**Three-pole 400 A fuse switch disconnector with fuse monitoring**

**Who and why**
- Panel builders feed one outgoing cable per switch from a busbar board. Operators switch it by hand, change fuses, and need to know at once which fuse has blown.

**Duty**
- 400 A, 500 V AC, 50/60 Hz, to IEC 60947-3; 8 kV impulse; 120 kA conditional fault current with fuses fitted
- Indoors, up to 40 °C around it; fuses lose up to 34 W each

**Must fit**
- Three flat horizontal busbars at 60 mm centres, 12 to 30 mm wide, 5 or 10 mm thick
- NH2 links to IEC 60269-2: 150 mm long, blades 6 x 25 mm, bodies up to 75 mm long and 61 mm wide, live gripping lugs 62 mm apart inside
- Bare conductors of 95 to 300 mm² (11 to 23 mm across), leaving downward
- Customer's signal wiring, on a four-pole plug of 5.08 mm pitch

**Use**
- Mounted and connected from the front
- Operating force 250 N at most; survives a 250 N pull at the end of opening
- Fuses changed without tools
- Voltage at each fuse can be checked with the switch closed
- Shows and signals a blown fuse without an auxiliary supply
- Can be sealed shut
- IP20 from the front when closed

**Limits**
- 235 wide, 340 high and 210 mm deep over everything that projects
- 4 kg without links

**Business**
- 20,000 a year
- Factory cost of 80 euros or less, without links

**Maker**
- A mid-sized switchgear firm with machining, presses, moulding, board assembly and final test. Regular suppliers cover castings, forgings, profiles, powder metal, springs, fasteners, thermosets, sheet work and plating.

**Design reasoning**

Axes: x across from the middle pole, y up from the middle busbar, z forward from the busbars' face. Sizes in mm.

**What the switch has to survive**

- 400 A runs continuously, beside up to 102 W from three fuses.
- The hand may pull 250 N with the cover already at its stop.
- The links clear short circuits. The switch itself has to make and break load current, carry what the links let through, and withstand being closed onto a short circuit.

**Fitting three links in the box**

1. **Poles side by side.** Three links in line need 3 x 150 = 450 of height, and 340 is allowed. Side by side, the bodies take 3 x 61 = 183 of width. A pitch of 67 leaves room for a phase wall 3.1 thick at its root. The housing is 210 wide.

2. **The fuse link is the moving contact.** A separate switch in series with fixed fuses needs at least a second contact pair in each pole, with more copper, loss and cost. With the links in the cover, six jaws do everything, each pole breaks at two places, and an open cover leaves the links dead and in reach.

3. **A hinged cover, not a straight pull.** Each jaw leaf presses with about 93 N (estimate). At a friction of 0.25, six jaws resist with 6 x 2 x 93 x 0.25 = 279 N, too much for a straight pull. I hinge the cover at the bottom, with the handle 259 above the pivots. The jaws sit 169 and 61 above them, so friction alone asks for 139.5 x (169 + 61) / 259 = 124 N. The upper blades leave first.

4. **The monitor lies flat on the cover.** There it travels with the fuses and needs no contacts across the hinge. Its box is 30 thick; beside the poles it would make the width 240. Its 72.5 deep board, stood on edge, would bring the depth to about 220. Lying flat, the total is 187.

**Keeping 400 A cool from bar to cable**

5. **Copper sections.** The feed straps are 25 x 4.76, silvered. The L3 strap is narrowest in its crank: 24.75 x 4.76 = 118 mm², or 3.4 A/mm². The outgoing tongue is 24 x 4.76, or 3.5 A/mm², and widens to 30 at the screw that lies in the current's path. A jaw has two leaves of 25 x 2.28, or 3.5 A/mm²; across the notch for its spring this rises to 4.0.

6. **Jaws.** Copper alone relaxes, so a ring of 2.8 spring wire supplies the force. One jaw design serves all six places.

7. **Busbar clamps.** A tapped steel claw that reaches behind the bar is drawn forward by an M10 screw, which bears through a conical washer and a plate on the strap's foot. 10 Nm gives about 10 / (0.2 x 0.010) = 5 kN. No plastic lies in this loop, so creep cannot loosen it. The claw's gap opens to 10.5, and its teeth reach 9.2 below the bar's top edge, so 12 wide bars are held too.

8. **Cable clamps.** An M14 screw drives a grooved pad onto the conductor. The gap runs from 23.5 to 3. The frame round it is aluminium: a closed steel ring round 400 A heats up, and three steel frames of the same size would add about 0.42 kg and use up the 4 kg.

**Keeping live metal from hands and from other poles**

9. **A stepped floor.** The feed straps run behind it and the outgoing tongues in front. L3's clamp sits on the outgoing side, so a tube guides its key; the clamp is moved 19.5 sideways to let the tube pass the lower jaw.

10. **Arc chutes.** Four notched steel plates per pole stand in front of each upper jaw. Flaps close the chutes toward the handle. The gas turns back into its own bay and leaves through the top cover.

11. **Air.** Each side wall has 48 slots 2.2 wide, and both end covers and the cover have openings.

**A hinge that cannot jump off**

12. Each cover arm is an open hook on a 10 mm pivot. A rest pin and a peg in a curved slot keep it there through the stroke. At 70 degrees a nose on the arm hangs on the peg, and only there can the cover be lifted 8 and taken away. Shared equally by both arms, the pull gives each peg up to 250 x 265.5 / (2 x 34.15) = 972 N. An arm 3.9 thick behind its nose would then reach 117 MPa, and moist PA6-GF30 breaks at about 110. The arm is 4.9 thick there, which brings it to 117 x 3.9 / 4.9 = 93 MPa.

13. I leave out a spring-driven switching mechanism to hold the cost. The speed of switching is therefore the hand's.

**Changing, probing and watching a fuse**

14. Each carrier takes the link's lugs in two slots, and a pawl with a square face locks the lower one. A tab frees it by hand.

15. A clear window over each fuse slides down 13, which brings two probe holes over the lugs.

16. Sprung contacts touch both lugs. Resistors beside them limit the current before it enters the leads. The monitor feeds itself from the phases, lights one lamp per fuse and switches a relay.

**What 20,000 a year makes worthwhile**

- Base, cover, shrouds, end covers, hook caps and carriers: injection moulded in PA6-GF30 V0, which is stiff and still bends enough for snaps. It asks for 0.6 degree of draft, even walls and slides for side openings.
- Windows, light pipes and marker holder: moulded clear PC. Monitor shells and test button: PC-ABS.
- Jaws, straps and tongues: progressive dies, then silver. Bends are about one thickness in radius; holes close to bends are drilled afterwards.
- Claws (C45, hardened), pressure plates and arc plates: stamped and zinc plated.
- Terminal frames: sawn from an extruded profile. Pads: sintered with their grooves. Terminal screws: cold headed.
- Jaw springs: bent wire. Sensing springs: stamped phosphor bronze.
- Boards: FR4, assembled and tested; the main board is varnished.

**Bought**

- Fuse links (sold separately), signal header and plug, M10 dog-point screws, conical washers, self-clinching nuts, M8 bolts, M4 screws, tapping screws, warning labels and PTFE-insulated leads.

**Order of assembly**

1. Press nuts into the jaws; bolt the jaws to straps and tongues; add their springs.
2. Join screw and pad in each terminal frame; slide the frame over its tongue.
3. Slide each claw set over its strap's foot. Fit straps and hook caps from behind, tongues from the front; screw them down.
4. Press the arc plates into the upper shroud. Snap on shrouds, then end covers and marker holder. Stick the warning label into the top cover's field.
5. Fit windows and carriers with their pick-up boards to the cover, then the tray. Plug the leads into the main board; add board and lid.
6. Load the links, hook the cover on at 70 degrees, close and test.

**Check against the brief**

- Size: met, 210 x 309 x 187 of the 235 x 340 x 210 allowed.
- Mass: met, about 3.6 kg without links, against 4.
- Busbars (gap 10.5 for 10 thick, teeth 9.2 deep for 12 wide), conductors (gap 23.5 to 3 for 23 to 11), signal plug (four poles at 5.08): met.
- Links: jaws and lug seats follow the NH2 dimensions. The largest link swings past the shrouds with an estimated 0.5 to spare, which is to be tested; if it rubs, the wall of the shroud that it touches must be thinned.
- Mounting and connecting from the front: met; a 5 mm key reaches all three clamps, an 8 mm key the terminal screws once the bottom cover is off, and the signal plug goes in from the front.
- 400 A at 40 °C: to be tested. Own loss is estimated at 35 W.
- 500 V, 8 kV, load breaking, 120 kA: to be tested. The links are rated 120 kA.
- Operating force: to be tested; estimates are 150 N to open and 200 N to close.
- 250 N at the open stop: to be tested. I estimate 93 MPa behind the arm's nose, against about 110 at break; mouldings must pass the pull before release. Near one end of the handle it can load one arm more; that share has to be worked out, and the arms made deeper behind the nose if it takes them past 110.
- Fuse change without tools, sealing: met; cover and pawl are worked by hand, and two eyes with 2 mm holes stand through the closed cover for a seal's wire.
- Voltage check: missed on one fuse. The monitor covers the lower probe hole of the middle window, so only that fuse's upper lug can be probed. To reach the lower one, the monitor must get an insulated way through, wide enough for a probe's shank, and its lamps, test button and leads must make room.
- Fuse indication and signal: to be tested.
- IP20 closed: to be tested.
- Cost: not costed; parts, plating, assembly and test must be added up against the 80 euros. One jaw for six places, links as moving contacts, snapped covers and no switching mechanism serve it.

Trade-offs, of which the first two stay open:
- With the cover open, the upper jaws stay live behind slots up to 7.9 wide. These are not yet tried with a test finger, so I claim only IP10 there. Fuses are changed by hand beside them, so a label on the top cover, in view once the cover is open, warns that the upper jaws are live and tells the operator to lift the cover off and change the fuses well away. The finger must be tried before release, and only if it misses the jaws may the warning go. If it touches them, the slots must be narrowed or the jaws set further back.
- A slow hand switches slowly. Its longer arc can burn the operator, so before release load breaking must also pass at a slow pull, or the spring-driven mechanism has to come in, at its cost and within the 0.4 kg still free.
- The relay pulls in on a fault, so a lost supply shows only on the ready lamp.
- The cables can leave only at the bottom.

Three things named above are not in the model: the warning label, of which it has only the field, the way through the monitor to the lower probe hole, and the spring-driven mechanism.

design.py (build123d, millimetres) builds the pieces and their assembly, and ends with product, the parts list, where each made piece names the folder of its shop programs. Its other words: bodies: what moves as one, the first standing still; joins: how the copies of a body hold; joints: a tree, each at 0 in the pose drawn; holds_by: the pair that keeps a setting, or hand, or load; lifts_off: kept on by its weight, or free to be pulled out; stops: copies that meet at the end of a range; couples: gears, screws, belts and cables; followers: pushed along until they touch; order: each copy with the way it comes from, and how far; show: about six seconds of the product at work; stands: false if it is held, hung or bolted down; mounted: what a wall, door or bench holds; limbs: a latch, tab or flap that bends as part of its piece; yearly: how many are made in a year; spec: the ratings, loads, sizes and flows of such a product; turn: leaves its place by turning; tools: tool points with their payload; harnesses: wires and cables with their ends, holds and runs, cut to length. Part 1 of 2:

FILE: design.py
"""Three-pole NH2 fuse switch disconnector, 400 A, for 60 mm busbars, with electronic fuse monitor.

Pieces are drawn lying on their backs: x across, y up from the middle busbar, z forward from the busbars' face.
"""
from math import asin, cos, degrees, hypot, radians, sin, tan

from build123d import *


ADD, CUT, COMMON, ASIDE = Mode.ADD, Mode.SUBTRACT, Mode.INTERSECT, Mode.PRIVATE
SIDES, TURNED, FLIPPED = (-1, 1), Rot(0, 0, 180), Rot(180, 0, 0)
DRAFT, WALL, PLAY = 0.6, 2.5, 0.2
HALF, PITCH, MID = 105, 67, 137
POLES = (-PITCH, 0, PITCH)

# 60 mm busbar system: bars to 30 wide, 5 or 10 thick
BAR_PITCH, BAR_W, BAR_T, BAR_ROOM = 60, 30, 5, 10.5
L3_OFFSET = 19.5  # lets the key's tube pass the lower jaw
HOOKS = [(x, n * BAR_PITCH + BAR_W / 2) for x, n in ((-PITCH, 1), (0, 0), (PITCH - L3_OFFSET, -1))]

# IEC 60269-2 size NH2 link and base: bodies to 75 x 60 x 61, clips 80 to 83 apart
BLADE_T, BLADE_H, FUSE_L, BLADE_Z = 6, 25, 150, 64
FUSE_W, FUSE_Z, FUSE_ROOM = 53, (50, 110), 61
LUG_SPAN, LUG_T, LUG_NECK, LUG_W, LUG_H, LUG_Z = 62, 2.5, 6, 20, 10, BLADE_Z + 48
LUG_Y, CLIP_SPAN, LUG_ROOM = (LUG_SPAN + LUG_T) / 2, 82.8, 26

# Base
BACK, RIM, END, END_STEP, END_STEP_Z = 19, 93, 130, 127, 67
FLOOR, LOW_FLOOR, FLOOR_STEP, CREST = 40, 24.5, -36, 112
REAR_X, REAR_Y, FIN_Y = 95, 121, (-END + 1.4, -34.5, 34.5)
PIVOT_Y, PIVOT_Z, PIVOT_D, PIVOT_BORE = -115, 72, 10, 5
VENT_Z, VENT_Y, VENT = [38.8 + 5.8 * n for n in range(8)], (8.2, 26.7, 42.8), (13, 2.2)
CATCH_Y, CATCH_Z, CATCH = 76.5, (29, 57.5, 68, 88.5), (3, 6)
CHEEK_X, POCKET_DROP, PEG_Y, PEG_Z, LIFT = (93.8, 96.9), 10, (32, 36.3), (7, 12), 8  # hinge pocket and stop peg, from the pivot
QUADRANT_R, REST_D, REST_ANGLE = PEG_Y[0] - LIFT - 0.3, 6, -66

# The cables leave at the bottom only; the outlet cannot be reversed
# Conductors and clamps
CU_T, CU_R, STRAP_W, TONGUE_W, TONGUE_WIDE = 4.76, 5, 25, 24, 30
STRAP_END, STRAP_SCREW, STRAP_TAP = 92, 83, 4
TONGUE_TOP, TONGUE_SCREW, TAIL_SCREW, TONGUE_DROP, TONGUE_CRANK = -37, (-7, -71), -123.3, 8, 45
TONGUE_PLAN = [(TONGUE_W / 2, TONGUE_TOP), (TONGUE_W / 2, -63), (TONGUE_WIDE / 2, -66), (TONGUE_WIDE / 2, -90.3), (TONGUE_W / 2, -91.3)]
TONGUE_RAMP = (TONGUE_DROP - (2 * CU_R + CU_T) * (1 - cos(radians(TONGUE_CRANK)))) / sin(radians(TONGUE_CRANK))
TONGUE_RUN, CABLE_BED = [(39, -TONGUE_CRANK), (TONGUE_RAMP, TONGUE_CRANK), (38.5, 0)], FLOOR - TONGUE_DROP
JAW_T, JAW_R, JAW_L, JAW_FOOT, JAW_LEAN, JAW_LAND = 2.28, 2, 25, 7.1, 10, 4
JAW_RELIEF, RELIEF_Z = 1, (31, 38)
JAW_Y, LEAN = (CLIP_SPAN + JAW_L) / 2, radians(JAW_LEAN)
JAW_LEG = (JAW_FOOT + (2 * JAW_R + JAW_T) * cos(LEAN) - JAW_R - JAW_T - BLADE_T / 2) / sin(LEAN)
JAW_RUN = [(JAW_FOOT, 90 + JAW_LEAN), (JAW_LEG, -JAW_LEAN), (JAW_LAND, -30), (4.3, 0)]
JAW_KNEE = (JAW_R + JAW_T) * (1 + sin(LEAN))
SEAT_Z, SEAT_D, SEAT_DEPTH = JAW_KNEE + JAW_LEG * cos(LEAN) + JAW_R * sin(LEAN) + JAW_LAND / 2, 3, 0.7
WIRE, WIRE_R, WIRE_TIP, SPRING_END, SPRING_REACH, SPRING_TILT = 2.8, 6, 0.3, 2.7, 23, 29
SPRING_X = BLADE_T / 2 + JAW_T - SEAT_DEPTH
NOTCH_Z, NOTCH_W, NOTCH_DEPTH = SEAT_Z - SPRING_REACH * cos(radians(SPRING_TILT)), 3.6, 3
CLAW_T, CLAW_R, CLAW_IN, CLAW_WEB, CLAW_LEG, CLAW_RELIEF = 4.76, 7.7, 25.6, 18.8, 8, 1.5
CLAW_Y, CLAW_TIP, CLAW_SCREW, CLAW_THROAT = (-14, 10.2), -9.2, -4, 6.2
CLAMP_D, CLAMP_PITCH, CLAMP_L, DOG_D, DOG_L, DISC_T = 10, 1.5, 30, 7, 5, 1.75
PLATE_T, PLATE_HALF, PLATE_TOP, PLATE_EAR, PLATE_EAR_Y, PLATE_HOLE = 3.42, 11, 6, 16.5, (-27.6, -16.6), DOG_D + 0.4
CLAMP_TOP = CU_T + PLATE_T + DISC_T + CLAMP_L - DOG_L
CAP_HALF, CAP_WAIST, CAP_Y, CAP_BACK, CAP_WALL, CAP_EAR, EAR_T = 20.2, 18.9, (-11.7, 12.7), -20.5, 2, (22.5, -24), 4
FRAME_Y, FRAME_L, FRAME_W, FRAME_BACK, FRAME_TOP = -105, 27, 36, 8, 13
CABLE_MAX, CABLE_MIN, PAD_T, PAD_L, PAD_HOLE, PAD_GROOVES = 23.5, 3, 4.7, 22, 7.3, (6.3, 8.8)
STUD_D, STUD_PITCH, STUD_L, STUD_KEY, STUD_SOCKET, PIP_D, PIP_L = 14, 2, 30, 8, 8, 7, 4.7
PIP_BORE, PIP_SOLID, PUNCH_HOLE = 4.4, 2.3, 9
KEY_HOLE, KEY_TUBE, WASHER_T, NUT_H, NUT_SHANK = 7.5, 14.6, 2, 5.5, (10.5, 2.2)

# Shrouds, arc chutes and end covers
SHROUD_Z, SHROUD_Y, SHROUD_X, BLADE_SLOT, ARM_ROOM = 91, (39.6, 87), 101.8, 7.9, 8.3
SHROUD_WALL, LOUVRE_X, LOUVRE = 1.9, (16.5, 22, 27.5, 32.5), (2.4, 6)
SWING_BEVEL, SWING_SLOT = (1.5, 6), 83.5  # clear the longest link as it swings out
ARC_T, ARC_W, ARC_Y, ARC_SEAT, ARC_SLOT, ARC_Z, CHUTE_Z = 1.52, 24.4, (42, 81), 70, 10, [94.8 + 3.1 * n for n in range(4)], 108.8
ARC_BARB = 0.25  # bites into the chute's groove
SEAL_X, SEAL_Y, SEAL_Z = 86, 77, 132.5
LATCH_X, LATCH_Y, LATCH_W = 44, 71, 8
TOP_END, BOTTOM_END, END_LEDGE, END_WALL, APRON_X = (163.5, 169), (132.5, MID), 72, 2.2, 94.1
CABLE_WAYS, SLIT = ((31, 44), (19, 39)), 1.5  # width and centre for cores to 300 and to 120 mm2
MARKER, MARKER_AT, MARKER_LEG_Y, MARKER_LEG_W = (34, 13), (75.5, 114), 3.5, 4

# Cover
COVER_X, COVER_IN, FRONT, COVER_BACK = 104.5, 102.1, 127, 96.5
GRIP_Y, GRIP_Z, GRIP_D, GRIP_CORE, GRIP_PITCH, GRIP_RIBS, GRIP_BORE = 144, 130.5, 17.4, 14.5, 5.7, 28, 5.5
RECESS_X, RECESS_Y, RECESS_TOP = 82.6, 99.3, 134.5  # the back wall ends under the bar
FLUTE_Z, FLUTE_W, VENT_TOP, ROSES, ROSE = [98.5 + 4.9 * n for n in range(6)], 2.4, -61, ((108, 89), (108, -53.5)), (1.6, 3.9, 1.4)
ARM_X, ARM_R, ARM_TOP, HOOK_LIP, OPEN = (97.25, 101.75), 9, -48, 2.5, 70
STAY_R, STAY_NOSE, STAY_RELIEF = 66.4, 16, ((3, 38), (7.5, 27), (19, 50), (33, 74), (8, 195))  # radii and angles of the slot, from the nose round its end
CLICK_X, CLICK_Y, CLICK_Z, CLICK_W, CLICK_TIP = (101.1, 102.4), VENT_Y[1], VENT_Z[-1], 9, 103.5
PANE_HALF, PANE_Y, PANE_Z, PANE_T, TAB_Y, TAB_R = 21, (-88.5, 61), 124.8, 1.8, 66, 6
SIGHT, SILL, SEAT_BACK = 18.5, -85, PANE_Z - WALL
PANE_TRAVEL, PANE_ENTRY, PANE_HOOKS, PANE_HOOK_L, DETENT_X, DETENT_W, DETENT_ROOT = 13, 20, (18, -54), 6, -6.5, 6, -73
CARRIER_Z, CARRIER_HALF, CARRIER_RIBS, FUSE_ENTRY, LUG_SEAT = (110.1, 113.1), 28, (56, -48.6), 15, LUG_Z - 0.5
CARRIER_SCREWS = [(-22.5, -38.2), (11.5, -38.2), (-22.5, 38.2), (22.5, 38.2)]
PAWL_X, PAWL_Y, PAWL_Z, PAWL_TIP = (17.5, 21), (-60, 21), 114.5, 7.5
LEAD_X, LEAD_Y, LEAD_SLOT, LEAD_D, PAIR_D = 33.5, -40, (13, 8), 1, 1.7
LINE_CLIP, PAIR_CLIP, TRAY_CLIPS, CLIP_H = (-26.1, 8), (0, -44.6), ((-22, -22), (20, -34), (20, -26)), 6

# Monitor
PCB_T, PICKUP, PICKUP_X = 1.6, (67, 10.2), -20
FEELER_T, FEELER_R, FEELER_W, FEELER_Y, FEELER_FOOT, FEELER_RISE, FEELER_LEAD_IN = 0.38, 1.2, 6, 4.5, 4.5, 22.5, 30
FEELER_LEG = (-LUG_W / 2 - PICKUP_X - FEELER_T - (2 * FEELER_R + FEELER_T) * (1 - cos(radians(FEELER_RISE)))) / sin(radians(FEELER_RISE))
FEELER_SLOT, FEELER_SLOT_Y = (7.6, 1.7), FEELER_Y + 0.7
FEELER_RUN = [(PCB_T, -90), (FEELER_FOOT - 1.9, FEELER_RISE), (FEELER_LEG, -FEELER_RISE - FEELER_LEAD_IN), (12.5, 0)]
BOX_HALF, BOX_Y, BOX_SEAM, BOX_FRONT = 50, (-84, 1), 135, 157
BOX_ROWS = [(BOX_SEAM, BOX_HALF, *BOX_Y), (145, 49.7, -82.2, -2.6), (154.5, 49.3, -78.2, -8.2)]
LAMP_Y, LAMP_X, LAMP_D, TEST_X = -34, (-26, -18, -10, -2), 3, 8
POCKET_X, POCKET_W, POCKET_Z, PLUG_X, PLUG_PITCH = 24, 27.5, 150, 36, 5.08
HEADER, PLUG_NOSE = (8.6, 22.4, 12), (6.4, 20.3, 8)
BOARD_HALF, BOARD_Y, BOARD_Z = 45.5, (-78.5, -6), 143
BOX_SCREWS = [(s * x, y) for s in SIDES for x, y in ((33.5, -14.5), (40.5, -71))]
BOARD_POSTS, SOCKET_X, CHANNEL_Y = ((TEST_X, LAMP_Y + 4), (42, LAMP_Y)), -32, (-45.5, -59, -72.5)
RELAY_AT, RELAY_ROOM, SWITCH_H, TEST_TRAVEL = (27.5, -57), (31, 14.5), 2.5, 0.4


def pad(xs, ys, zs, mode=ADD, along="z", draft=DRAFT):
    """A drafted block. Its sizes hold at the first value along z (or y), and it tapers toward the second."""
    start, end = zs if along == "z" else ys
    if along == "z":
        plane, across = Plane((sum(xs) / 2, sum(ys) / 2, start), (1, 0, 0), (0, 0, end - start)), ys
    else:
        plane, across = Plane((sum(xs) / 2, start, sum(zs) / 2), (1, 0, 0), (0, end - start, 0)), zs
    return extrude(Face.make_rect(abs(xs[1] - xs[0]), abs(across[1] - across[0]), plane), abs(end - start), taper=draft, mode=mode)


def block(xs, ys, zs, mode=ADD):
    return pad(xs, ys, zs, mode, draft=0)


def posts(places, d, zs, mode=ADD, draft=DRAFT):
    """Drafted round bosses or holes along z."""
    feet = [Face(Wire.make_circle(d / 2, Plane((x, y, zs[0]), z_dir=(0, 0, zs[1] - zs[0])))) for x, y in places]
    return extrude(feet, abs(zs[1] - zs[0]), taper=draft, mode=mode)


def about(middle, width):
    return middle - width / 2, middle + width / 2


def outline(*corners):
    """A face through corners; four numbers are an arc, through the first two to the last two."""
    edges, here = [], corners[0]
    for to in (*corners[1:], corners[0]):
        edges.append(Edge.make_line(here, to) if len(to) == 2 else Edge.make_three_point_arc(here, to[:2], to[2:]))
        here = to[-2:]
    face = Face(Wire(edges))
    return face if face.normal_at().Z > 0 else -face


def disc(x, y, d):
    return Pos(x, y) * Face(Wire.make_circle(d / 2))


def polar(r, angle):
    """(z, y) of a point round the cover's pivot."""
    return PIVOT_Z + r * sin(radians(angle)), PIVOT_Y + r * cos(radians(angle))


def twin(*corners):
    """A face that is symmetric about x = 0, from its right half."""
    return outline(*corners, *[(-x, y) for x, y in reversed(corners) if x])


def raised(shape, zs, mode=ADD, draft=0):
    """A plan outline extruded from one z to another."""
    return extrude(Pos(Z=zs[0]) * shape, zs[1] - zs[0], taper=draft, mode=mode)


def across(profile, xs, mode=ADD):
    """A side profile (z, y) extruded from one x to another."""
    return extrude(Plane.ZY.offset(-xs[0]) * profile, abs(xs[1] - xs[0]), dir=(1 if xs[1] > xs[0] else -1, 0, 0), mode=mode)


def flanked(profile, xs, zs):
    """A side profile between two drafted flanks."""
    return across(profile, (-2 * HALF, 2 * HALF), ASIDE) & pad(xs, (-2 * MID, 2 * MID), zs, ASIDE)


def lead_clip(place, z, gap, turn=0):
    """Two prongs that pinch leads which run along x"""
    add([Pos(*place, z) * Rot(Z=turn) * pad((-2, 2), (s * (gap / 2 - 0.05), s * (gap / 2 + 1.3)), (0, CLIP_H), ASIDE) for s in SIDES])


def strip(run, t, r):
    """The edge view of bent strip: run lists (straight, bend after it), from the origin along x, with the metal on its left."""
    here, right, left = Location(), [(0, 0)], []
    at = lambda place, y: tuple((place * Pos(0, y)).position)[:2]
    for length, angle in run:
        left.append(at(here, t))
        here = here * Pos(length, 0)
        right.append(at(here, 0))
        if angle:
            centre = r + t if angle > 0 else -r
            middle, end = (here * Pos(0, centre) * Rot(Z=a) * Pos(0, -centre) for a in (angle / 2, angle))
            right.append(at(middle, 0) + at(end, 0))
            left.append(at(middle, t) + at(here, t))
            here = end
    return outline(*right, at(here, t), *reversed(left))


# ---------------------------------------------------------------- base

REST_AT = polar(QUADRANT_R + 0.3 + REST_D / 2, REST_ANGLE)


def base_openings():
    """Vents, catch windows, notches and pivot bores of a side wall, in (z, y)."""
    with BuildSketch() as holes:
        with Locations([(z, s * y) for z in VENT_Z for y in VENT_Y for s in SIDES]):
            SlotOverall(*VENT, rotation=90)
        with Locations([(z, s * CATCH_Y) for z in CATCH_Z for s in SIDES]):
            Rectangle(*CATCH)
        with Locations([(BACK + 4.5, s * 55) for s in SIDES]):
            Rectangle(11, 7)
        with Locations([(PIVOT_Z, s * PIVOT_Y) for s in SIDES]):
            Circle(PIVOT_BORE / 2)
    return holes.sketch


def hinge_windows(mode=CUT):
    """Open the hinge pocket's floor behind stay, rest pin, pivot and peg"""
    low, high, peg = PIVOT_Y - PIVOT_D / 2 - 1, PIVOT_Y + 50.5, about(PIVOT_Y + sum(PEG_Y) / 2, 15)
    pad((95.6, 103.4), (low, high), (BACK, -1), mode, draft=-DRAFT)  # the core passes the wall behind the floor
    return [pad((95.6, 103.4), ys, (BACK, z), mode) for ys, z in (((low, high), REST_AT[0]), (about(PIVOT_Y, PIVOT_D + 2), PIVOT_Z), (peg, PIVOT_Z + PEG_Z[0]))]


def cheek_window(mode=CUT):
    """Takes a leg of the lower shroud"""
    return block((CHEEK_X[0] + 0.3, HALF), about(-CATCH_Y, CATCH[1]), about(CATCH_Z[2], CATCH[0]), mode)


def pivot_bore(mode=CUT):
    return extrude(Plane.ZY.offset(3 - HALF) * disc(PIVOT_Z, PIVOT_Y, PIVOT_BORE), 5.2, taper=DRAFT, mode=mode)


def frame_well(x, mode=CUT):
    """Holds a terminal frame against the key's torque"""
    return pad(about(x, FRAME_W + 0.6), about(FRAME_Y, FRAME_L + 0.6), (LOW_FLOOR + WALL, CABLE_BED - CU_T - FRAME_BACK), mode)


def make_base():
    low, high, inner, far = LOW_FLOOR + WALL, FLOOR + WALL, HALF - 2.2, END + 10
    with BuildPart() as base:
        # right half: side wall and stepped floor
        pad((-5, far), (-END, END), (LOW_FLOOR, END_STEP_Z))
        pad((-5, far), (-END, END), (LOW_FLOOR, BACK))
        pad((-5, far), (-END_STEP, END_STEP), (END_STEP_Z, RIM))
        block((0, HALF), (-far, far), (0, FRONT), COMMON)
        bays = outline((RIM, -far), (low, -far), (low, FLOOR_STEP), (high, FLOOR_STEP + PLAY), (high, far), (RIM, far))
        add(flanked(bays, (-5, inner), (RIM, BACK)), mode=CUT)
        rear = outline((BACK, -far), (LOW_FLOOR, -far), (LOW_FLOOR, FLOOR_STEP + 2.4), (FLOOR, FLOOR_STEP + 2.6), (FLOOR, far), (BACK, far))
        add(flanked(rear, (-5, HALF - WALL), (BACK, RIM)), mode=CUT)
        # phase wall, highest beside the fuses
        crest = outline((low, -END + 0.3), (END_STEP_Z - 1, -END + 0.8), (END_STEP_Z - 1, -END_STEP + 0.3), (SHROUD_Z - 0.7, -END_STEP + 0.6), (SHROUD_Z - 0.3, -86), (SHROUD_Z, -86),
                        (SHROUD_Z, -SHROUD_Y[0] + PLAY), (CREST, -SHROUD_Y[0] + 0.6), (CREST, 0), (low, 0))
        wall = flanked(crest, about(PITCH / 2, 3.1), (low, CREST + 1))
        add(wall + wall.mirror(Plane.XZ) - block((0, HALF), (FLOOR_STEP + 1, far), (0, high - 1), ASIDE))
        # walls and fins that stand on the busbars
        walls = [pad(about(REAR_X, 2.6), (-END + 0.5, END - 0.5), (FLOOR, 0), ASIDE), pad(about(PITCH / 2, 2.6), (FLOOR_STEP + 6, REAR_Y), (FLOOR, 0), ASIDE)]
        walls += [pad((-5, REAR_X), about(s * REAR_Y, 2.6), (FLOOR, 0), ASIDE) for s in SIDES]
        walls += [pad((REAR_X, HALF - PLAY), about(y, 2.4), (FLOOR, 0), ASIDE) for y in FIN_Y]
        add([wall - block((-9, far), (-far, FLOOR_STEP + 1), (low - 1, RIM), ASIDE) for wall in walls])
        pad(about(REAR_X, 6), about(-BAR_PITCH, BAR_W + 2), (0, BACK), CUT)
        # hinge pocket: inner cheek, end wall, pivot, rest pin and stop peg
        span = (sum(CHEEK_X) / 2, HALF - 1.5)
        pad(CHEEK_X, (-END_STEP - 0.6, ARM_TOP + 1.3), (low, RIM))
        pad(span, (-END_STEP + 0.4, PIVOT_Y - POCKET_DROP), (RIM, low), draft=-DRAFT)
        hinge_windows()
        cheek_window()
        across(disc(PIVOT_Z, PIVOT_Y, PIVOT_D), span)
        across(disc(*REST_AT, REST_D), span)
        pad(span, [PIVOT_Y + y for y in PEG_Y], [PIVOT_Z + z for z in PEG_Z])
        # flutes and openings of the side wall
        with BuildSketch(Plane.ZY.offset(-HALF)):
            with Locations([(z, 0) for z in VENT_Z]):
                Rectangle(2.8, 2 * far)
        extrude(amount=0.4, mode=CUT)
        across(base_openings(), (HALF, HALF - 3), CUT)
        pivot_bore()
        split(bisect_by=Plane.YZ)
        mirror(about=Plane.YZ)
        # seats of the conductors
        for x in POLES:
            block(about(x, 33), about(JAW_Y + 0.3, JAW_L + 1.1), (FLOOR, high), CUT)
            for s in SIDES:
                block(about(x + s * (STRAP_W / 2 + 1.2), 2), (STRAP_SCREW - 6, STRAP_END), (FLOOR, FLOOR - 3))
                pad((x + s * (TONGUE_W / 2 + PLAY), x + s * (TONGUE_W / 2 + 2)), about(-JAW_Y + 1.5, 19), (FLOOR + 6, low), draft=-DRAFT)  # aligns tongue and lower jaw
                for y in about(-JAW_Y + 1.5, 15):
                    pad((x + s * 9, x + s * (TONGUE_W / 2 + 1)), about(y, 2.4), (low, FLOOR - CU_T))
            pad(about(x, FRAME_W + 5.6), about(FRAME_Y, FRAME_L + 5.6), (LOW_FLOOR, CABLE_BED - CU_T - FRAME_BACK - WALL))
            frame_well(x)
        posts([(x, STRAP_SCREW) for x in POLES], STRAP_TAP + 0.5, (FLOOR, high), CUT, 0)
        tongues = [(x + TONGUE_SCREW[0], TONGUE_SCREW[1]) for x in POLES]
        posts(tongues, 9, (low, FLOOR - CU_T))
        posts(tongues, 9, (LOW_FLOOR, LOW_FLOOR - 3.5))
        posts(tongues, 3.5, (FLOOR - CU_T, LOW_FLOOR - 1.5), CUT)
        tails = [(x, TAIL_SCREW) for x in POLES]
        posts(tails, 9, (CABLE_BED - CU_T, 10))
        posts(tails, 3.5, (CABLE_BED - CU_T, 12), CUT)
        for x, y in HOOKS:
            floor = FLOOR if y > FLOOR_STEP else LOW_FLOOR
            ears = [(x + s * CAP_EAR[0], y + CAP_EAR[1]) for s in SIDES]
            posts(ears, 8, (floor, BACK))
            if floor == LOW_FLOOR:
                posts(ears, 8, (low, BACK + 15))
            if x < 0:  # ties the outermost boss to the wall beside it
                pad((-REAR_X, ears[0][0]), about(ears[0][1], 5), (floor, BACK))
            posts(ears, 3, (BACK, max(BACK + 13, floor - 1)), CUT)
            # the clamp screw backs against a shoulder (on L1, the strap); on L3 a tube keeps the key from the outgoing side
            key = [(x, y + CLAW_SCREW)]
            if floor == LOW_FLOOR:
                posts(key, KEY_TUBE, (low, SHROUD_Z - PLAY))
                posts(key, CLAMP_D + 0.8, (floor, FLOOR - CU_T), CUT)
            elif x == 0:
                posts(key, KEY_TUBE - 2, (floor, FLOOR - CU_T))
            posts(key, KEY_HOLE, (FLOOR - CU_T, SHROUD_Z), CUT, -DRAFT)
    return base.part


def make_jaw():
    """Lyre contact for an NH2 blade, greased; its lands stand back from the shroud's slot, under the arc plates"""
    with BuildPart() as jaw:
        extrude(Plane.XZ * strip(JAW_RUN, JAW_T, JAW_R), JAW_L / 2, both=True)
        leaf_x = JAW_FOOT + (JAW_R + JAW_T / 2) / cos(LEAN) - (NOTCH_Z - JAW_R - JAW_T) * tan(LEAN)
        with Locations(Pos(leaf_x, JAW_L / 2, NOTCH_Z) * Rot(Y=-JAW_LEAN)):
            Box(2 * JAW_T, 2 * NOTCH_DEPTH, NOTCH_W, mode=CUT)
        across(disc(SEAT_Z, 0, SEAT_D), (SPRING_X, SPRING_X + 1), CUT)
        edge = -JAW_L / 2
        across(outline((RELIEF_Z[0], edge), (RELIEF_Z[1], edge + JAW_RELIEF), (RIM, edge + JAW_RELIEF), (RIM, edge)), (0, JAW_L), CUT)
        mirror(about=Plane.YZ)
        posts([(0, 0)], NUT_SHANK[0], (0, JAW_T), CUT, 0)
    return jaw.part


def make_jaw_spring():
    """Open ring whose ends sit in recesses of the leaves"""
    side = SPRING_X + SPRING_END + WIRE_R
    with BuildPart() as spring:
        with BuildLine():
            FilletPolyline((SPRING_X, 0), (side, 0), (side, SPRING_REACH), (-side, SPRING_REACH), (-side, 0), (-SPRING_X, 0), radius=WIRE_R)
        with BuildSketch(Plane.YZ.offset(SPRING_X)):
            Circle(WIRE / 2)
        sweep()
        chamfer(spring.faces().filter_by(GeomType.PLANE).edges(), WIRE_TIP)
    return spring.part


def strap_run(pole):
    """Where a feed strap's foot begins, the way it runs from there, and its straights and bends."""
    top, knee, riser = HOOKS[pole][1], 2 * CU_R + CU_T, FLOOR - 2 * (CU_R + CU_T)
    if pole == 0:
        return top + PLATE_TOP, -1, [(top + PLATE_TOP - CLIP_SPAN / 2, 90), (riser, 90), (STRAP_END - CLIP_SPAN / 2, 0)]
    return top - BAR_W, 1, [(BAR_W + 8, 90), (riser, -90), (STRAP_END - top - 8 - knee, 0)]


def strap_head(pole, start):
    """The plan of a feed strap behind the floor."""
    foot, h, crank = HOOKS[pole][0] - POLES[pole], STRAP_W / 2, CLIP_SPAN / 2 - 2
    right = [(foot + h, crank + foot - 10), (h, crank - 10)] if foot else []
    left = [(-h, crank), (foot - h, crank + foot)] if foot else []
    return [(foot - h, start), (foot + h, start), *right, (h, STRAP_END), (-h, STRAP_END), *left]


def strap_holes(pole):
    return [(JAW_Y, 8.5)] + [(HOOKS[0][1] + CLAW_SCREW, KEY_HOLE)] * (pole == 0)


def make_feed_strap(pole):
    """From a busbar to the upper jaw of its pole"""
    start, way, run = strap_run(pole)
    with BuildPart() as strap:
        plane = Plane((HOOKS[pole][0] - POLES[pole], start, 0), (0, way, 0), (way, 0, 0))
        extrude(plane * strip([*run[:2], (1, 0)], CU_T, CU_R), STRAP_W / 2, both=True)
        raised(outline(*strap_head(pole, STRAP_END - run[2][0])), (FLOOR - CU_T, FLOOR))
        for y, d in [*strap_holes(pole), (STRAP_SCREW, STRAP_TAP)]:
            posts([(0, y)], d, (FLOOR - CU_T, FLOOR), CUT, 0)
    return strap.part


def make_tongue():
    """From the lower jaw to the cable; cranked back to make room for the terminal screw"""
    with BuildPart() as tongue:
        extrude(Plane((0, TONGUE_TOP, 0), (0, -1, 0), (-1, 0, 0)) * strip(TONGUE_RUN, CU_T, CU_R), TONGUE_WIDE / 2, both=True)
        raised(twin(*TONGUE_PLAN, (TONGUE_W / 2, -MID)), (-TONGUE_DROP, CU_T), COMMON)
        posts([(0, -JAW_Y)], 8.5, (0, CU_T), CUT, 0)
        posts([TONGUE_SCREW], 4.5, (0, CU_T), CUT, 0)
        with Locations((0, TAIL_SCREW, CU_T - TONGUE_DROP)):
            CounterSinkHole(2.25, 4.4, counter_sink_angle=90)
    return tongue.part


def frame_section():
    """In (x, z) from the tongue's back."""
    room = CU_T + CABLE_MAX + PAD_T
    with BuildSketch() as section:
        with Locations((0, -FRAME_BACK)):
            RectangleRounded(FRAME_W, FRAME_BACK + room + FRAME_TOP, 4, align=(Align.CENTER, Align.MIN))
        RectangleRounded(TONGUE_W + 0.8, room, 0.4, align=(Align.CENTER, Align.MIN), mode=CUT)
    return section.face()


def make_terminal_frame():
    """For 95 to 300 mm2; aluminium, so that no steel ring lies round the phase"""
    with BuildPart() as frame:
        extrude(Plane.XZ * frame_section(), FRAME_L / 2, both=True)
        posts([(0, 0)], STUD_D, (CU_T, RIM), CUT, 0)
        posts([(0, 0)], PUNCH_HOLE, (-FRAME_BACK, 0), CUT, 0)  # lets the riveting punch reach the screw's pip
    return frame.part


def make_terminal_screw(riveted=True):
    """Its hollow pip is flared in the pad's countersink and stays free to turn"""
    with BuildPart() as screw:
        rim = [(PIP_BORE / 2, -3.4), (3.8, -4.6), (4.6, -4.3), (PIP_D / 2, -3.2)] if riveted else [(PIP_BORE / 2, -PIP_L), (PIP_D / 2, -PIP_L)]
        tip = [(0, -PIP_SOLID), (PIP_BORE / 2, -PIP_SOLID), *rim]
        body = [(PIP_D / 2, 0), (STUD_D / 2 - 1, 0), (STUD_D / 2, 1), (STUD_D / 2, STUD_L - 1), (STUD_D / 2 - 1, STUD_L), (0, STUD_L)]
        revolve(Plane.XZ * outline(*tip, *body), Axis.Z)
        with BuildSketch(Plane.XY.offset(STUD_L)):
            RegularPolygon(STUD_KEY / 2, 6, major_radius=False)
        extrude(amount=-STUD_SOCKET, mode=CUT)
    return screw.part


def pad_plan():
    with BuildSketch(mode=ASIDE) as plan:
        RectangleRounded(TONGUE_W, PAD_L, 1)
    return plan.face()


def make_terminal_pad():
    """Fills the frame's width, so that the strands cannot splay; its grooves key into them"""
    with BuildPart() as plate:
        raised(pad_plan(), (0, PAD_T))
        for y in [s * y for y in PAD_GROOVES for s in SIDES]:
            across(outline((0, y - 0.9), (0.7, y - 0.2), (0.7, y + 0.2), (0, y + 0.9)), about(0, TONGUE_W), CUT)
        with Locations(Plane.YX):
            CounterSinkHole(PAD_HOLE / 2, 5.1, counter_sink_angle=90)
    return plate.part


def claw_cheek(front):
    """A toothed cheek with a rounded throat, in (z, y) from the top edge of the busbar's face."""
    back, spine, r = -BAR_T - CLAW_LEG, 0.3, CLAW_RELIEF
    teeth = [(-BAR_T - dz, CLAW_TIP + 2.5 * n + dy) for n in range(3) for dz, dy in ((0.6, 0), (0, 0.9), (0, 1.5))]
    cheek = outline((front, CLAW_Y[1]), (back + 4, CLAW_Y[1]), (back, CLAW_Y[1] - 4), (back, CLAW_TIP + 2), (back + 2, CLAW_TIP), *teeth,
                    (-BAR_T - r, spine - r, -BAR_T, spine), (CLAW_THROAT, spine), (CLAW_THROAT, CLAW_Y[0]), (front, CLAW_Y[0]))
    return cheek.fillet_2d(r, [cheek.vertices().sort_by_distance((CLAW_THROAT, spine, 0))[0]])


def make_claw():
    with BuildPart() as claw:
        knee = CLAW_WEB - CLAW_R
        fold = strip([(CLAW_IN / 2 - CLAW_R, 90), (1, 0)], CLAW_T, CLAW_R)
        extrude(Plane((0, CLAW_Y[0], CLAW_WEB + CLAW_T), (1, 0, 0), (0, 1, 0)) * fold, CLAW_Y[1] - CLAW_Y[0])
        across(claw_cheek(knee), (CLAW_IN / 2, CLAW_IN / 2 + CLAW_T))
        mirror(about=Plane.YZ)
        posts([(0, CLAW_SCREW)], CLAMP_D, (CLAW_WEB, CLAW_WEB + CLAW_T), CUT, 0)
    return claw.part


def plate_half():
    return [(PLATE_HALF, PLATE_TOP), (PLATE_HALF, PLATE_EAR_Y[1]), (PLATE_EAR, PLATE_EAR_Y[1]), (PLATE_EAR, PLATE_EAR_Y[0])]


def make_pressure_plate():
    """Spreads the clamp screw's force over the strap's foot; its ears hold the hook cap, and so the base, to the busbar"""
    with BuildPart() as plate:
        raised(twin(*plate_half()), (0, PLATE_T))
        fillet(plate.edges().filter_by(Axis.Z), PLATE_T / 2)
        posts([(0, CLAW_SCREW)], PLATE_HOLE, (0, PLATE_T), CUT, 0)
    return plate.part


def cap_body(inset, front):
    low, high, back, lean = CAP_Y[0] + inset, CAP_Y[1] - inset, CAP_BACK + inset, 0.4
    profile = outline((front, low), (back, low + lean), (back, high - lean), (front, high))
    for radius, pick in ((7 - inset, -1), (4 - inset, 0)):
        profile = profile.fillet_2d(radius, [profile.vertices().group_by(Axis.X)[0].sort_by(Axis.Y)[pick]])
    return flanked(profile, (-CAP_HALF + inset, CAP_HALF - inset), (front, CAP_BACK - 1))


def cap_room():
    """The claw's way between four rails, the strap's channel, and the pocket of the pressure plate's ears."""
    return cap_body(CAP_WALL, BACK) + [pad(about(0, 2 * (CAP_HALF - CAP_WALL)), (CLAW_Y[0] - 0.4, 1), (BACK, -BAR_ROOM), ASIDE),
                                       pad(about(0, STRAP_W + 1), (-BAR_W - 5, CAP_Y[1] + 5), (BACK, -0.5), ASIDE),
                                       pad(about(0, 2 * (CAP_WAIST - CAP_WALL)), (PLATE_EAR_Y[0] - 0.4, PLATE_EAR_Y[1] + 0.4), (BACK, CU_T), ASIDE)]


def make_hook_cap():
    """Hangs on the busbar's top edge, and guides and insulates the claw."""
    with BuildPart() as cap:
        add(cap_body(0, BACK))
        pad((-CAP_HALF, CAP_HALF), (PLATE_EAR_Y[1], 0), (BACK, 0.5))
        pad((-CAP_WAIST, CAP_WAIST), (-BAR_W, 0), (BACK, 0.5))
        with BuildSketch(Plane.XY.offset(BACK)):  # ears
            with Locations((0, CAP_EAR[1])):
                SlotCenterToCenter(2 * CAP_EAR[0], 8)
                with GridLocations(2 * CAP_EAR[0], 0, 2, 1):
                    Circle(1.9, mode=CUT)
        extrude(amount=-EAR_T, taper=DRAFT)
        add(cap_room(), mode=CUT)
        block((-BAR_W, BAR_W), (-BAR_W, 0), (-BAR_ROOM, 0.5), CUT)
    return cap.part


def blade_slot(x, end, mode=CUT):
    return pad(about(x, BLADE_SLOT), (SHROUD_Y[0] - 2, end), (CHUTE_Z, BLADE_Z - 2), mode)


def leg_band():
    return pad((-MID, MID), about(CATCH_Y, CATCH[1] + 0.2), (RIM, FLOOR), ASIDE)


def shroud(slot_end, leg_inset=0, blind=None):
    """What both contact shrouds share: face, louvred wall toward the fuses, blade slots, snap legs, windows for the end cover."""
    catch, depth = CATCH_Z[2] + CATCH[0] / 2 - 0.1, (SHROUD_Z, FLOOR + 3)
    with BuildPart() as part:
        block((-SHROUD_X, SHROUD_X), SHROUD_Y, (SHROUD_Z, RIM))
        for x in POLES:
            pad((x - LOUVRE_X[0], x + (PITCH / 2 - 1.3 if x == blind else LOUVRE_X[0])), (SHROUD_Y[0], SHROUD_Y[0] + SHROUD_WALL), depth)
            for s in SIDES[:1] if x == blind else SIDES:
                for fin in LOUVRE_X if s * x > 0 else LOUVRE_X[:-1]:
                    pad(about(x + s * fin, LOUVRE[0]), (SHROUD_Y[0], SHROUD_Y[0] + LOUVRE[1]), depth)
            blade_slot(x, slot_end)
        for s in SIDES:
            leg = outline(*[(s * (x - leg_inset), z) for x, z in ((SHROUD_X, SHROUD_Z), (102.3, catch), (103.2, catch), (103.2, catch - 0.6), (102.2, catch - 2.6),
                                                                 (100.7, catch - 2.6), (SHROUD_X - 2, SHROUD_Z))])
            add(extrude(Plane.XZ * leg, MID, both=True, mode=ASIDE) & leg_band())
            block(about(s * LATCH_X, LATCH_W + 0.6), (LATCH_Y - 4, LATCH_Y), (SHROUD_Z, RIM), CUT)
    return part.part


def chute_room(x, mode=CUT):
    return pad(about(x, ARC_W - 2), (SHROUD_Y[1], ARC_Y[0]), (RIM - 0.7, CHUTE_Z - 2), mode, "y")


def seal_hole(xs, mode=CUT):
    return across(disc(SEAL_Z, SEAL_Y, 2), xs, mode)


def make_upper_shroud():
    flare = 2 * (SHROUD_Y[1] - ARC_SEAT) * tan(radians(DRAFT))
    with BuildPart() as part:
        add(shroud(ARC_Y[0] + 2))
        for x in POLES:  # arc chutes over the whole jaw; behind the plates the gas turns back into its pole's bay
            pad(about(x, ARC_W + 4.6), SHROUD_Y, (RIM, CHUTE_Z))
            chute_room(x)
            for z in ARC_Z:
                pad(about(x, ARC_W + flare), (SHROUD_Y[1], ARC_SEAT), about(z + ARC_T / 2, ARC_T + flare), CUT, "y")
            blade_slot(x, FUSE_L / 2 + 1.5)
            block(about(x, ARC_W - 3), (FUSE_L / 2, SHROUD_Y[1]), (SHROUD_Z, RIM), CUT)
        for s in SIDES:  # carry the phase walls on
            pad(about(s * PITCH / 2, 1.8), (SHROUD_Y[0], ARC_Y[1]), (RIM, CHUTE_Z))
        eye = outline((RIM, SEAL_Y - 4.5), (SEAL_Z - 1, SEAL_Y - 3.8), (SEAL_Z + 2.6, SEAL_Y, SEAL_Z - 1, SEAL_Y + 3.8), (RIM, SEAL_Y + 4.5))
        for s in SIDES:
            add(flanked(eye, about(s * SEAL_X, 3), (RIM, SEAL_Z + 5)))
            gusset = outline((s * SEAL_X, RIM), (s * (SEAL_X + 13), RIM), (s * SEAL_X, FRONT))
            add(extrude(Plane.XZ * gusset, MID, both=True, mode=ASIDE) & pad((-MID, MID), about(SEAL_Y, 2.4), (RIM, FRONT), ASIDE))
        seal_hole((-HALF, HALF))
    return part.part


def swing_bevel(x, mode=CUT):
    return across(outline((RIM - SWING_BEVEL[1], SHROUD_Y[0]), (RIM, SHROUD_Y[0]), (RIM, SHROUD_Y[0] + SWING_BEVEL[0])), about(x, FUSE_ROOM), mode)


def make_lower_shroud():
    """Drawn the same way up as the upper one."""
    with BuildPart() as part:
        add(shroud(SWING_SLOT, ARM_ROOM, blind=POLES[0]))  # no louvres at the key's tube
        for s in SIDES:  # room for the hinge arms
            block(about(s * SHROUD_X, 2 * ARM_ROOM), (-ARM_TOP - 1.5, SHROUD_Y[1]), (SHROUD_Z, RIM), CUT)
        for x in POLES:
            swing_bevel(x)
        posts([(-HOOKS[2][0], -HOOKS[2][1] - CLAW_SCREW)], KEY_HOLE + 1, (SHROUD_Z, RIM), CUT, 0)
    return part.part


def arc_plate_half():
    (low, top), edge, slot = ARC_Y, ARC_W / 2 + 0.04, ARC_SLOT / 2
    flank = lambda y, proud=0: (edge + (y - ARC_SEAT) * tan(radians(DRAFT)) + proud, y)
    barb = [flank(top - 6), flank(top - 4, ARC_BARB), flank(top - 3.9)]
    return [(0, top - 3.5), (slot, top - 6.5), (slot, low + PLAY), (edge - 1.7, low + PLAY), (edge - 1.7, ARC_SEAT), flank(ARC_SEAT), *barb, flank(top)]


def make_arc_plate():
    with BuildPart() as plate:
        raised(twin(*arc_plate_half()), (0, ARC_T))
    return plate.part


def break_outs():
    """Cable ways of two sizes, open to the back so that the cover goes on over connected cables; each hangs on five bridges. In (x, z)"""
    with BuildSketch() as slits:
        with Locations([(x, 0) for x in POLES]):
            for width, z in CABLE_WAYS:
                SlotCenterToCenter(2 * z, width, rotation=90)
                SlotCenterToCenter(2 * z, width - 2 * SLIT, rotation=90, mode=CUT)
            Rectangle(2, 2 * RIM, mode=CUT)
            with Locations((0, 10), (0, 32)):
                Rectangle(PITCH / 2, 2, mode=CUT)
    return slits.sketch


def top_vents():
    """In (x, z)"""
    with BuildSketch() as slots:
        with Locations([(x, FLOOR - 1) for x in POLES]), GridLocations(5, 34, 9, 2):
            SlotOverall(20, VENT[1], rotation=90)
    return slots.sketch


def end_cover(heights, apron_x, openings, partitions=()):
    """What both end covers share, drawn as the top one: stepped cap, apron and latches."""
    ledge, top = heights
    with BuildPart() as part:
        pad((-HALF, HALF), (END_STEP, top), (0, RIM), along="y")
        room = pad(about(0, 2 * (HALF - 2.4)), (END_STEP, top - END_WALL), (2.4, RIM - 2.6), ASIDE, "y")
        for x in partitions:
            room -= pad(about(x, 2), (top, END + 0.3), (FLOOR + 6.5, FRONT), ASIDE, "y")
        add(room - pad((-MID, MID), (top, ledge - END_WALL), (END_LEDGE - 2.4, FRONT), ASIDE, "y"), mode=CUT)
        pad((-MID, MID), (top, ledge), (END_LEDGE, FRONT), CUT, "y")
        block((-MID, MID), (END_STEP, END), (-1, END_STEP_Z + PLAY), CUT)
        pad((-apron_x, apron_x), (END_STEP, SHROUD_Y[1] + PLAY), (RIM - 2.6, RIM), along="y")
        under = SHROUD_Z - 0.1
        latch = outline((under - 2.2, ledge - 1), (under - 1.5, LATCH_Y - 3.6), (under - 0.4, LATCH_Y - 3.6), (under + 1.4, LATCH_Y - 0.8), (under + 1.4, LATCH_Y - 0.1),
                        (under, LATCH_Y - 0.1), (under, ledge - 1))
        for s in SIDES:
            add(across(latch, (-HALF, HALF), ASIDE) & pad(about(s * LATCH_X, LATCH_W + 1.2), (ledge, LATCH_Y - 5), (END_LEDGE, FRONT), ASIDE, "y"))
        extrude(Plane.XZ.offset(-top) * openings, END_WALL, mode=CUT)
    return part.part


def floor_ribs(top, floor):
    """Ribs of an end cover that lie before and behind the base's floor and between its phase walls"""
    tip = REAR_Y + 2
    lean = (top - END_WALL - END) * tan(radians(DRAFT))
    for s in SIDES:
        pad((s * 19, s * (PITCH / 2 - 1.7 + lean)), (top - END_WALL, tip), (floor + WALL + 0.1 - lean, floor + WALL + 1.7 + lean), along="y")
        pad((s * 36, s * 49), (top - END_WALL, tip), (floor - 1.7 - lean, floor - 0.1 + lean), along="y")


def ledge_openings():
    """Release slots, notches and break lines in the top cover's step."""
    with BuildSketch() as holes:
        for places, size, rise in (((97.5,), (6.5, 1.2), 1.2), ((30,), (10, 2.4), 1.8), ((20, 48, 87), (1, 2.6), 1.7)):
            with Locations([(s * x, TOP_END[0] + rise) for x in places for s in SIDES]):
                Rectangle(*size)
    return holes.sketch


def make_top_cover():
    with BuildPart() as part:
        add(end_cover(TOP_END, HALF - 2.5, top_vents(), about(0, PITCH)))
        block((-35, 35), (97, 125.5), (RIM - 0.5, RIM), CUT)  # field for the warning of live upper jaws, in view once the cover is open
        for x in POLES:  # flaps shut the arc chutes toward the handle
            pad(about(x, ARC_W + 4.6), (SHROUD_Y[1] + PLAY, SHROUD_Y[1] + 2.4), (RIM - 1, CHUTE_Z))
        floor_ribs(TOP_END[1], FLOOR)
        raised(ledge_openings(), (END_LEDGE - 2.6, END_LEDGE + 0.3), CUT)
        for s in SIDES:
            across(outline((29, TOP_END[1]), (33, TOP_END[1] + 3), (35, TOP_END[1] + 3), (36, TOP_END[1])), about(s * 26, 1.6))
    return part.part


def marker_slots(mode=CUT):
    x, y = MARKER_AT
    return [block(about(x + s * (MARKER[0] / 2 - 0.8), 1.8), about(y + MARKER_LEG_Y, MARKER_LEG_W + 0.3), (RIM, RIM - 3), mode) for s in SIDES]


def make_bottom_cover():
    """Drawn the same way up as the top one."""
    x, y = MARKER_AT
    with BuildPart() as part:
        add(end_cover(BOTTOM_END, APRON_X, break_outs()))
        for pole in POLES:  # the back lip is open at the cable ways
            pad(about(pole, CABLE_WAYS[0][0] + 1), (END - 1, BOTTOM_END[1] - END_WALL), (-1, 3), CUT, "y")
        floor_ribs(BOTTOM_END[1], LOW_FLOOR)
        block(about(x, MARKER[0] + 2), about(y, MARKER[1] + 1), (RIM - 1.1, RIM), CUT)
        marker_slots()
        block((-93, -41), (97, 125.5), (RIM - 0.5, RIM), CUT)  # field for the rating label
        posts([(0, 117.5)], 6, (RIM, RIM - 1), CUT, 65)  # drill point for a seal
    return part.part


def make_marker_holder():
    with BuildPart() as holder:
        block(about(0, MARKER[0]), about(0, MARKER[1]), (0, 1.4))
        block(about(0, MARKER[0] - 6), about(0, MARKER[1]), (0, 0.3), CUT)  # takes the paper strip
        for s in SIDES:  # barbed legs; the plate bows to let them in
            leg = outline(*[(s * (MARKER[0] / 2 + x), z) for x, z in ((-1.1, 0), (0, 0), (0, -1.5), (0.6, -1.5), (0.6, -1.8), (-0.2, -3.2), (-1.1, -3.2))])
            extrude(Plane.XZ.offset(-MARKER_LEG_Y) * leg, MARKER_LEG_W / 2, both=True)
    return holder.part


# ---------------------------------------------------------------- cover

def pane_outline(grow, bottom=PANE_Y[0]):
    half, top, r = PANE_HALF + grow, PANE_Y[1] + grow, TAB_R + grow
    shoulder = (r * cos(radians(15)), TAB_Y + r * sin(radians(15)))
    foot = shoulder[0] + (shoulder[1] - top) * tan(radians(15))
    return outline((-half, bottom), (half, bottom), (half, top), (foot, top), shoulder, (0, TAB_Y + r, -shoulder[0], shoulder[1]), (-foot, top), (-half, top))


def sight_openings():
    """What a window shows: two funnels over the lugs and the opening below them."""
    with BuildSketch() as holes:
        add(twin((7.5, 28.3), (5.5, 31), (5.5, 40), (17, 51.5)))
        add(twin((7.5, -40), (5.5, -37), (5.5, -24), (11, -14.5), (SIGHT, -14.5), (SIGHT, 26)))
        add(twin((SIGHT, SILL), (SIGHT, -50)))
        with Locations([(s * (SIGHT - 1.7), 31) for s in SIDES]):
            Rectangle(3.4, 5)
        with Locations([(0, y - PANE_ENTRY) for y in PANE_HOOKS]):  # the window's hooks enter here
            Rectangle(2 * SIGHT + 2.8, PANE_HOOK_L + 0.8)
    return holes.sketch


def sectors(inner, outer, spoke):
    with BuildSketch() as ring:
        Circle(outer)
        Circle(inner, mode=CUT)
        with PolarLocations(outer / 2, 3, start_angle=30):
            Rectangle(outer + 1, spoke, mode=CUT)
    return ring.sketch


def flutes(top):
    """The flutes of the cover's side up to top, in (z, y); their lower ends follow its bottom."""
    with BuildSketch() as slots:
        for z, bottom in zip(FLUTE_Z, (-91, -90.6, -90, -89.2, -88, -86.5)):
            with Locations((z, (top + bottom) / 2)):
                SlotOverall(top - bottom, FLUTE_W, rotation=90)
        with Locations(ROSES[1]):
            Circle(7, mode=CUT)
    return slots.sketch


def cover_openings():
    with BuildSketch() as holes:
        add(flutes(ARM_TOP - 0.5))  # they run on beside the rose and core out the hinge arm's root
        for place in ROSES:
            add(Pos(place) * sectors(*ROSE))
    return holes.sketch


def arm_vents(mode=CUT):
    """The lower rose and the upper ends of four vents pierce the root of the hinge arm; elsewhere the arm closes them from inside"""
    with BuildSketch(mode=ASIDE) as slots:
        with Locations([(z, VENT_TOP - 5) for z in FLUTE_Z[1:-1]]):
            SlotOverall(10, FLUTE_W, rotation=90)
        add(Pos(ROSES[1]) * sectors(*ROSE))
    return across(slots.sketch, (COVER_X, CHEEK_X[1] - 1.2), mode)


def cover_room():
    """The hollow of the cover's right half."""
    room = outline((90, -92.4), (112, -90, FRONT - WALL, -86.7), (FRONT - WALL, PANE_Y[1]), (130, 88, 133.6, 114), (133, 125.9), (90, 126.5))
    hump = outline((140, 93), (131.6, 99.2), (117, 108.6, COVER_BACK, 113.2), (85, 113.4), (85, 150), (140, 150))
    return flanked(room, (-5, COVER_IN), (90, 140)) - flanked(hump, (-9, RECESS_X + WALL), (140, 85))

def hinge_arm():
    """Open hook, kept on its pivot by the rest pin and by the peg in the curved slot. Fully open, the stay's nose hangs on the peg; only there the hook lifts off, upward"""
    opened = lambda z, y: tuple((Pos(PIVOT_Z, PIVOT_Y) * Rot(Z=OPEN) * Pos(z, y)).position)[:2]
    seat, neck = PIVOT_D / 2 + 0.15, PEG_Z[1] + 1.2
    inner, here, slot = hypot(PEG_Z[0], PEG_Y[0]) - 0.3, Pos(PEG_Z[0], PEG_Y[1]), []
    stay = [(RIM, ARM_TOP), (PIVOT_Z, ARM_TOP - 0.4), polar(STAY_R, -20) + polar(STAY_R, -45), polar(61, -60), polar(53.5, -81),
            opened(PEG_Z[0] - STAY_NOSE, PEG_Y[0]), opened(PEG_Z[0], PEG_Y[0]), opened(PEG_Z[0], PEG_Y[1])]
    for r, angle in STAY_RELIEF:
        middle, here = [here * Pos(r) * Rot(Z=-a) * Pos(-r) for a in (angle / 2, angle)]
        slot.append(opened(middle.position.X, middle.position.Y) + opened(here.position.X, here.position.Y))
    slot += [polar(inner, -2), polar(inner, -20) + polar(inner, degrees(asin(neck / inner)) - OPEN)]
    quadrant = [opened(neck, QUADRANT_R), polar(QUADRANT_R, -OPEN), polar(QUADRANT_R, -90) + polar(QUADRANT_R, -108)]
    hook = [opened(-ARM_R, -HOOK_LIP), opened(-seat, -HOOK_LIP), opened(-seat, 0), opened(0, seat) + opened(seat, 0), opened(seat + 0.5, 1 - ARM_R), opened(23, 1 - ARM_R)]
    return outline(*stay, *slot, *quadrant, *hook, (RIM + 5, -93.6), (112, -91.2), (FRONT - 2.4, -87.8), (FRONT - 2.4, ARM_TOP + 0.6))


def arm_flank():
    return pad((-5, ARM_X[0]), (-MID, 0), (BACK, FRONT), ASIDE)


def click_tongue():
    """Clicks into a vent of the base's side wall, and keeps the cover shut while its bays are empty"""
    (inner, outer), ramp = CLICK_X, CLICK_TIP - CLICK_X[1]
    profile = outline((inner - 0.5, FRONT - 1), (inner, CLICK_Z - 2), (CLICK_TIP - 1.8, CLICK_Z - 2), (CLICK_TIP, CLICK_Z - 0.2), (CLICK_TIP, CLICK_Z + 0.2),
                      (outer, CLICK_Z + 0.2 + ramp), (outer, FRONT - 1))
    return extrude(Plane.XZ * profile, MID, both=True, mode=ASIDE) & pad((0, MID), about(CLICK_Y, CLICK_W), (FRONT, FLOOR), ASIDE)


def grip_profile():
    """Half of the ribbed bar, as (x, radius)."""
    rib = lambda x, width, left, right: [(x - width / 2, left), (x - width / 2 + 0.3, GRIP_D / 2), (x + width / 2 - 0.3, GRIP_D / 2), (x + width / 2, right)]
    core, neck = GRIP_CORE / 2, 5
    middle = [p for n in range(GRIP_RIBS // 2) for p in rib((n + 0.5) * GRIP_PITCH, 3.1, core, core)]
    ends = rib(83.9, 4, core, neck) + rib(90.4, 3.3, neck, neck) + rib(96.7, 3.3, neck, neck)
    return outline((0, 0), (0, core), *middle, *ends, (101.1, neck), (101.4, GRIP_D / 2), (HALF, GRIP_D / 2), (HALF, 0))


def grip_pockets(mode=CUT):
    """Core the bar on both sides of a web of its full depth"""
    feet = [Pos(n * GRIP_PITCH, GRIP_Y + s * 2.7, GRIP_Z - 8) * Face.make_rect(2.8, 2.8) for n in range(GRIP_RIBS // 2 + 1) for s in SIDES]
    return extrude(feet, 12.2, taper=DRAFT, mode=mode)
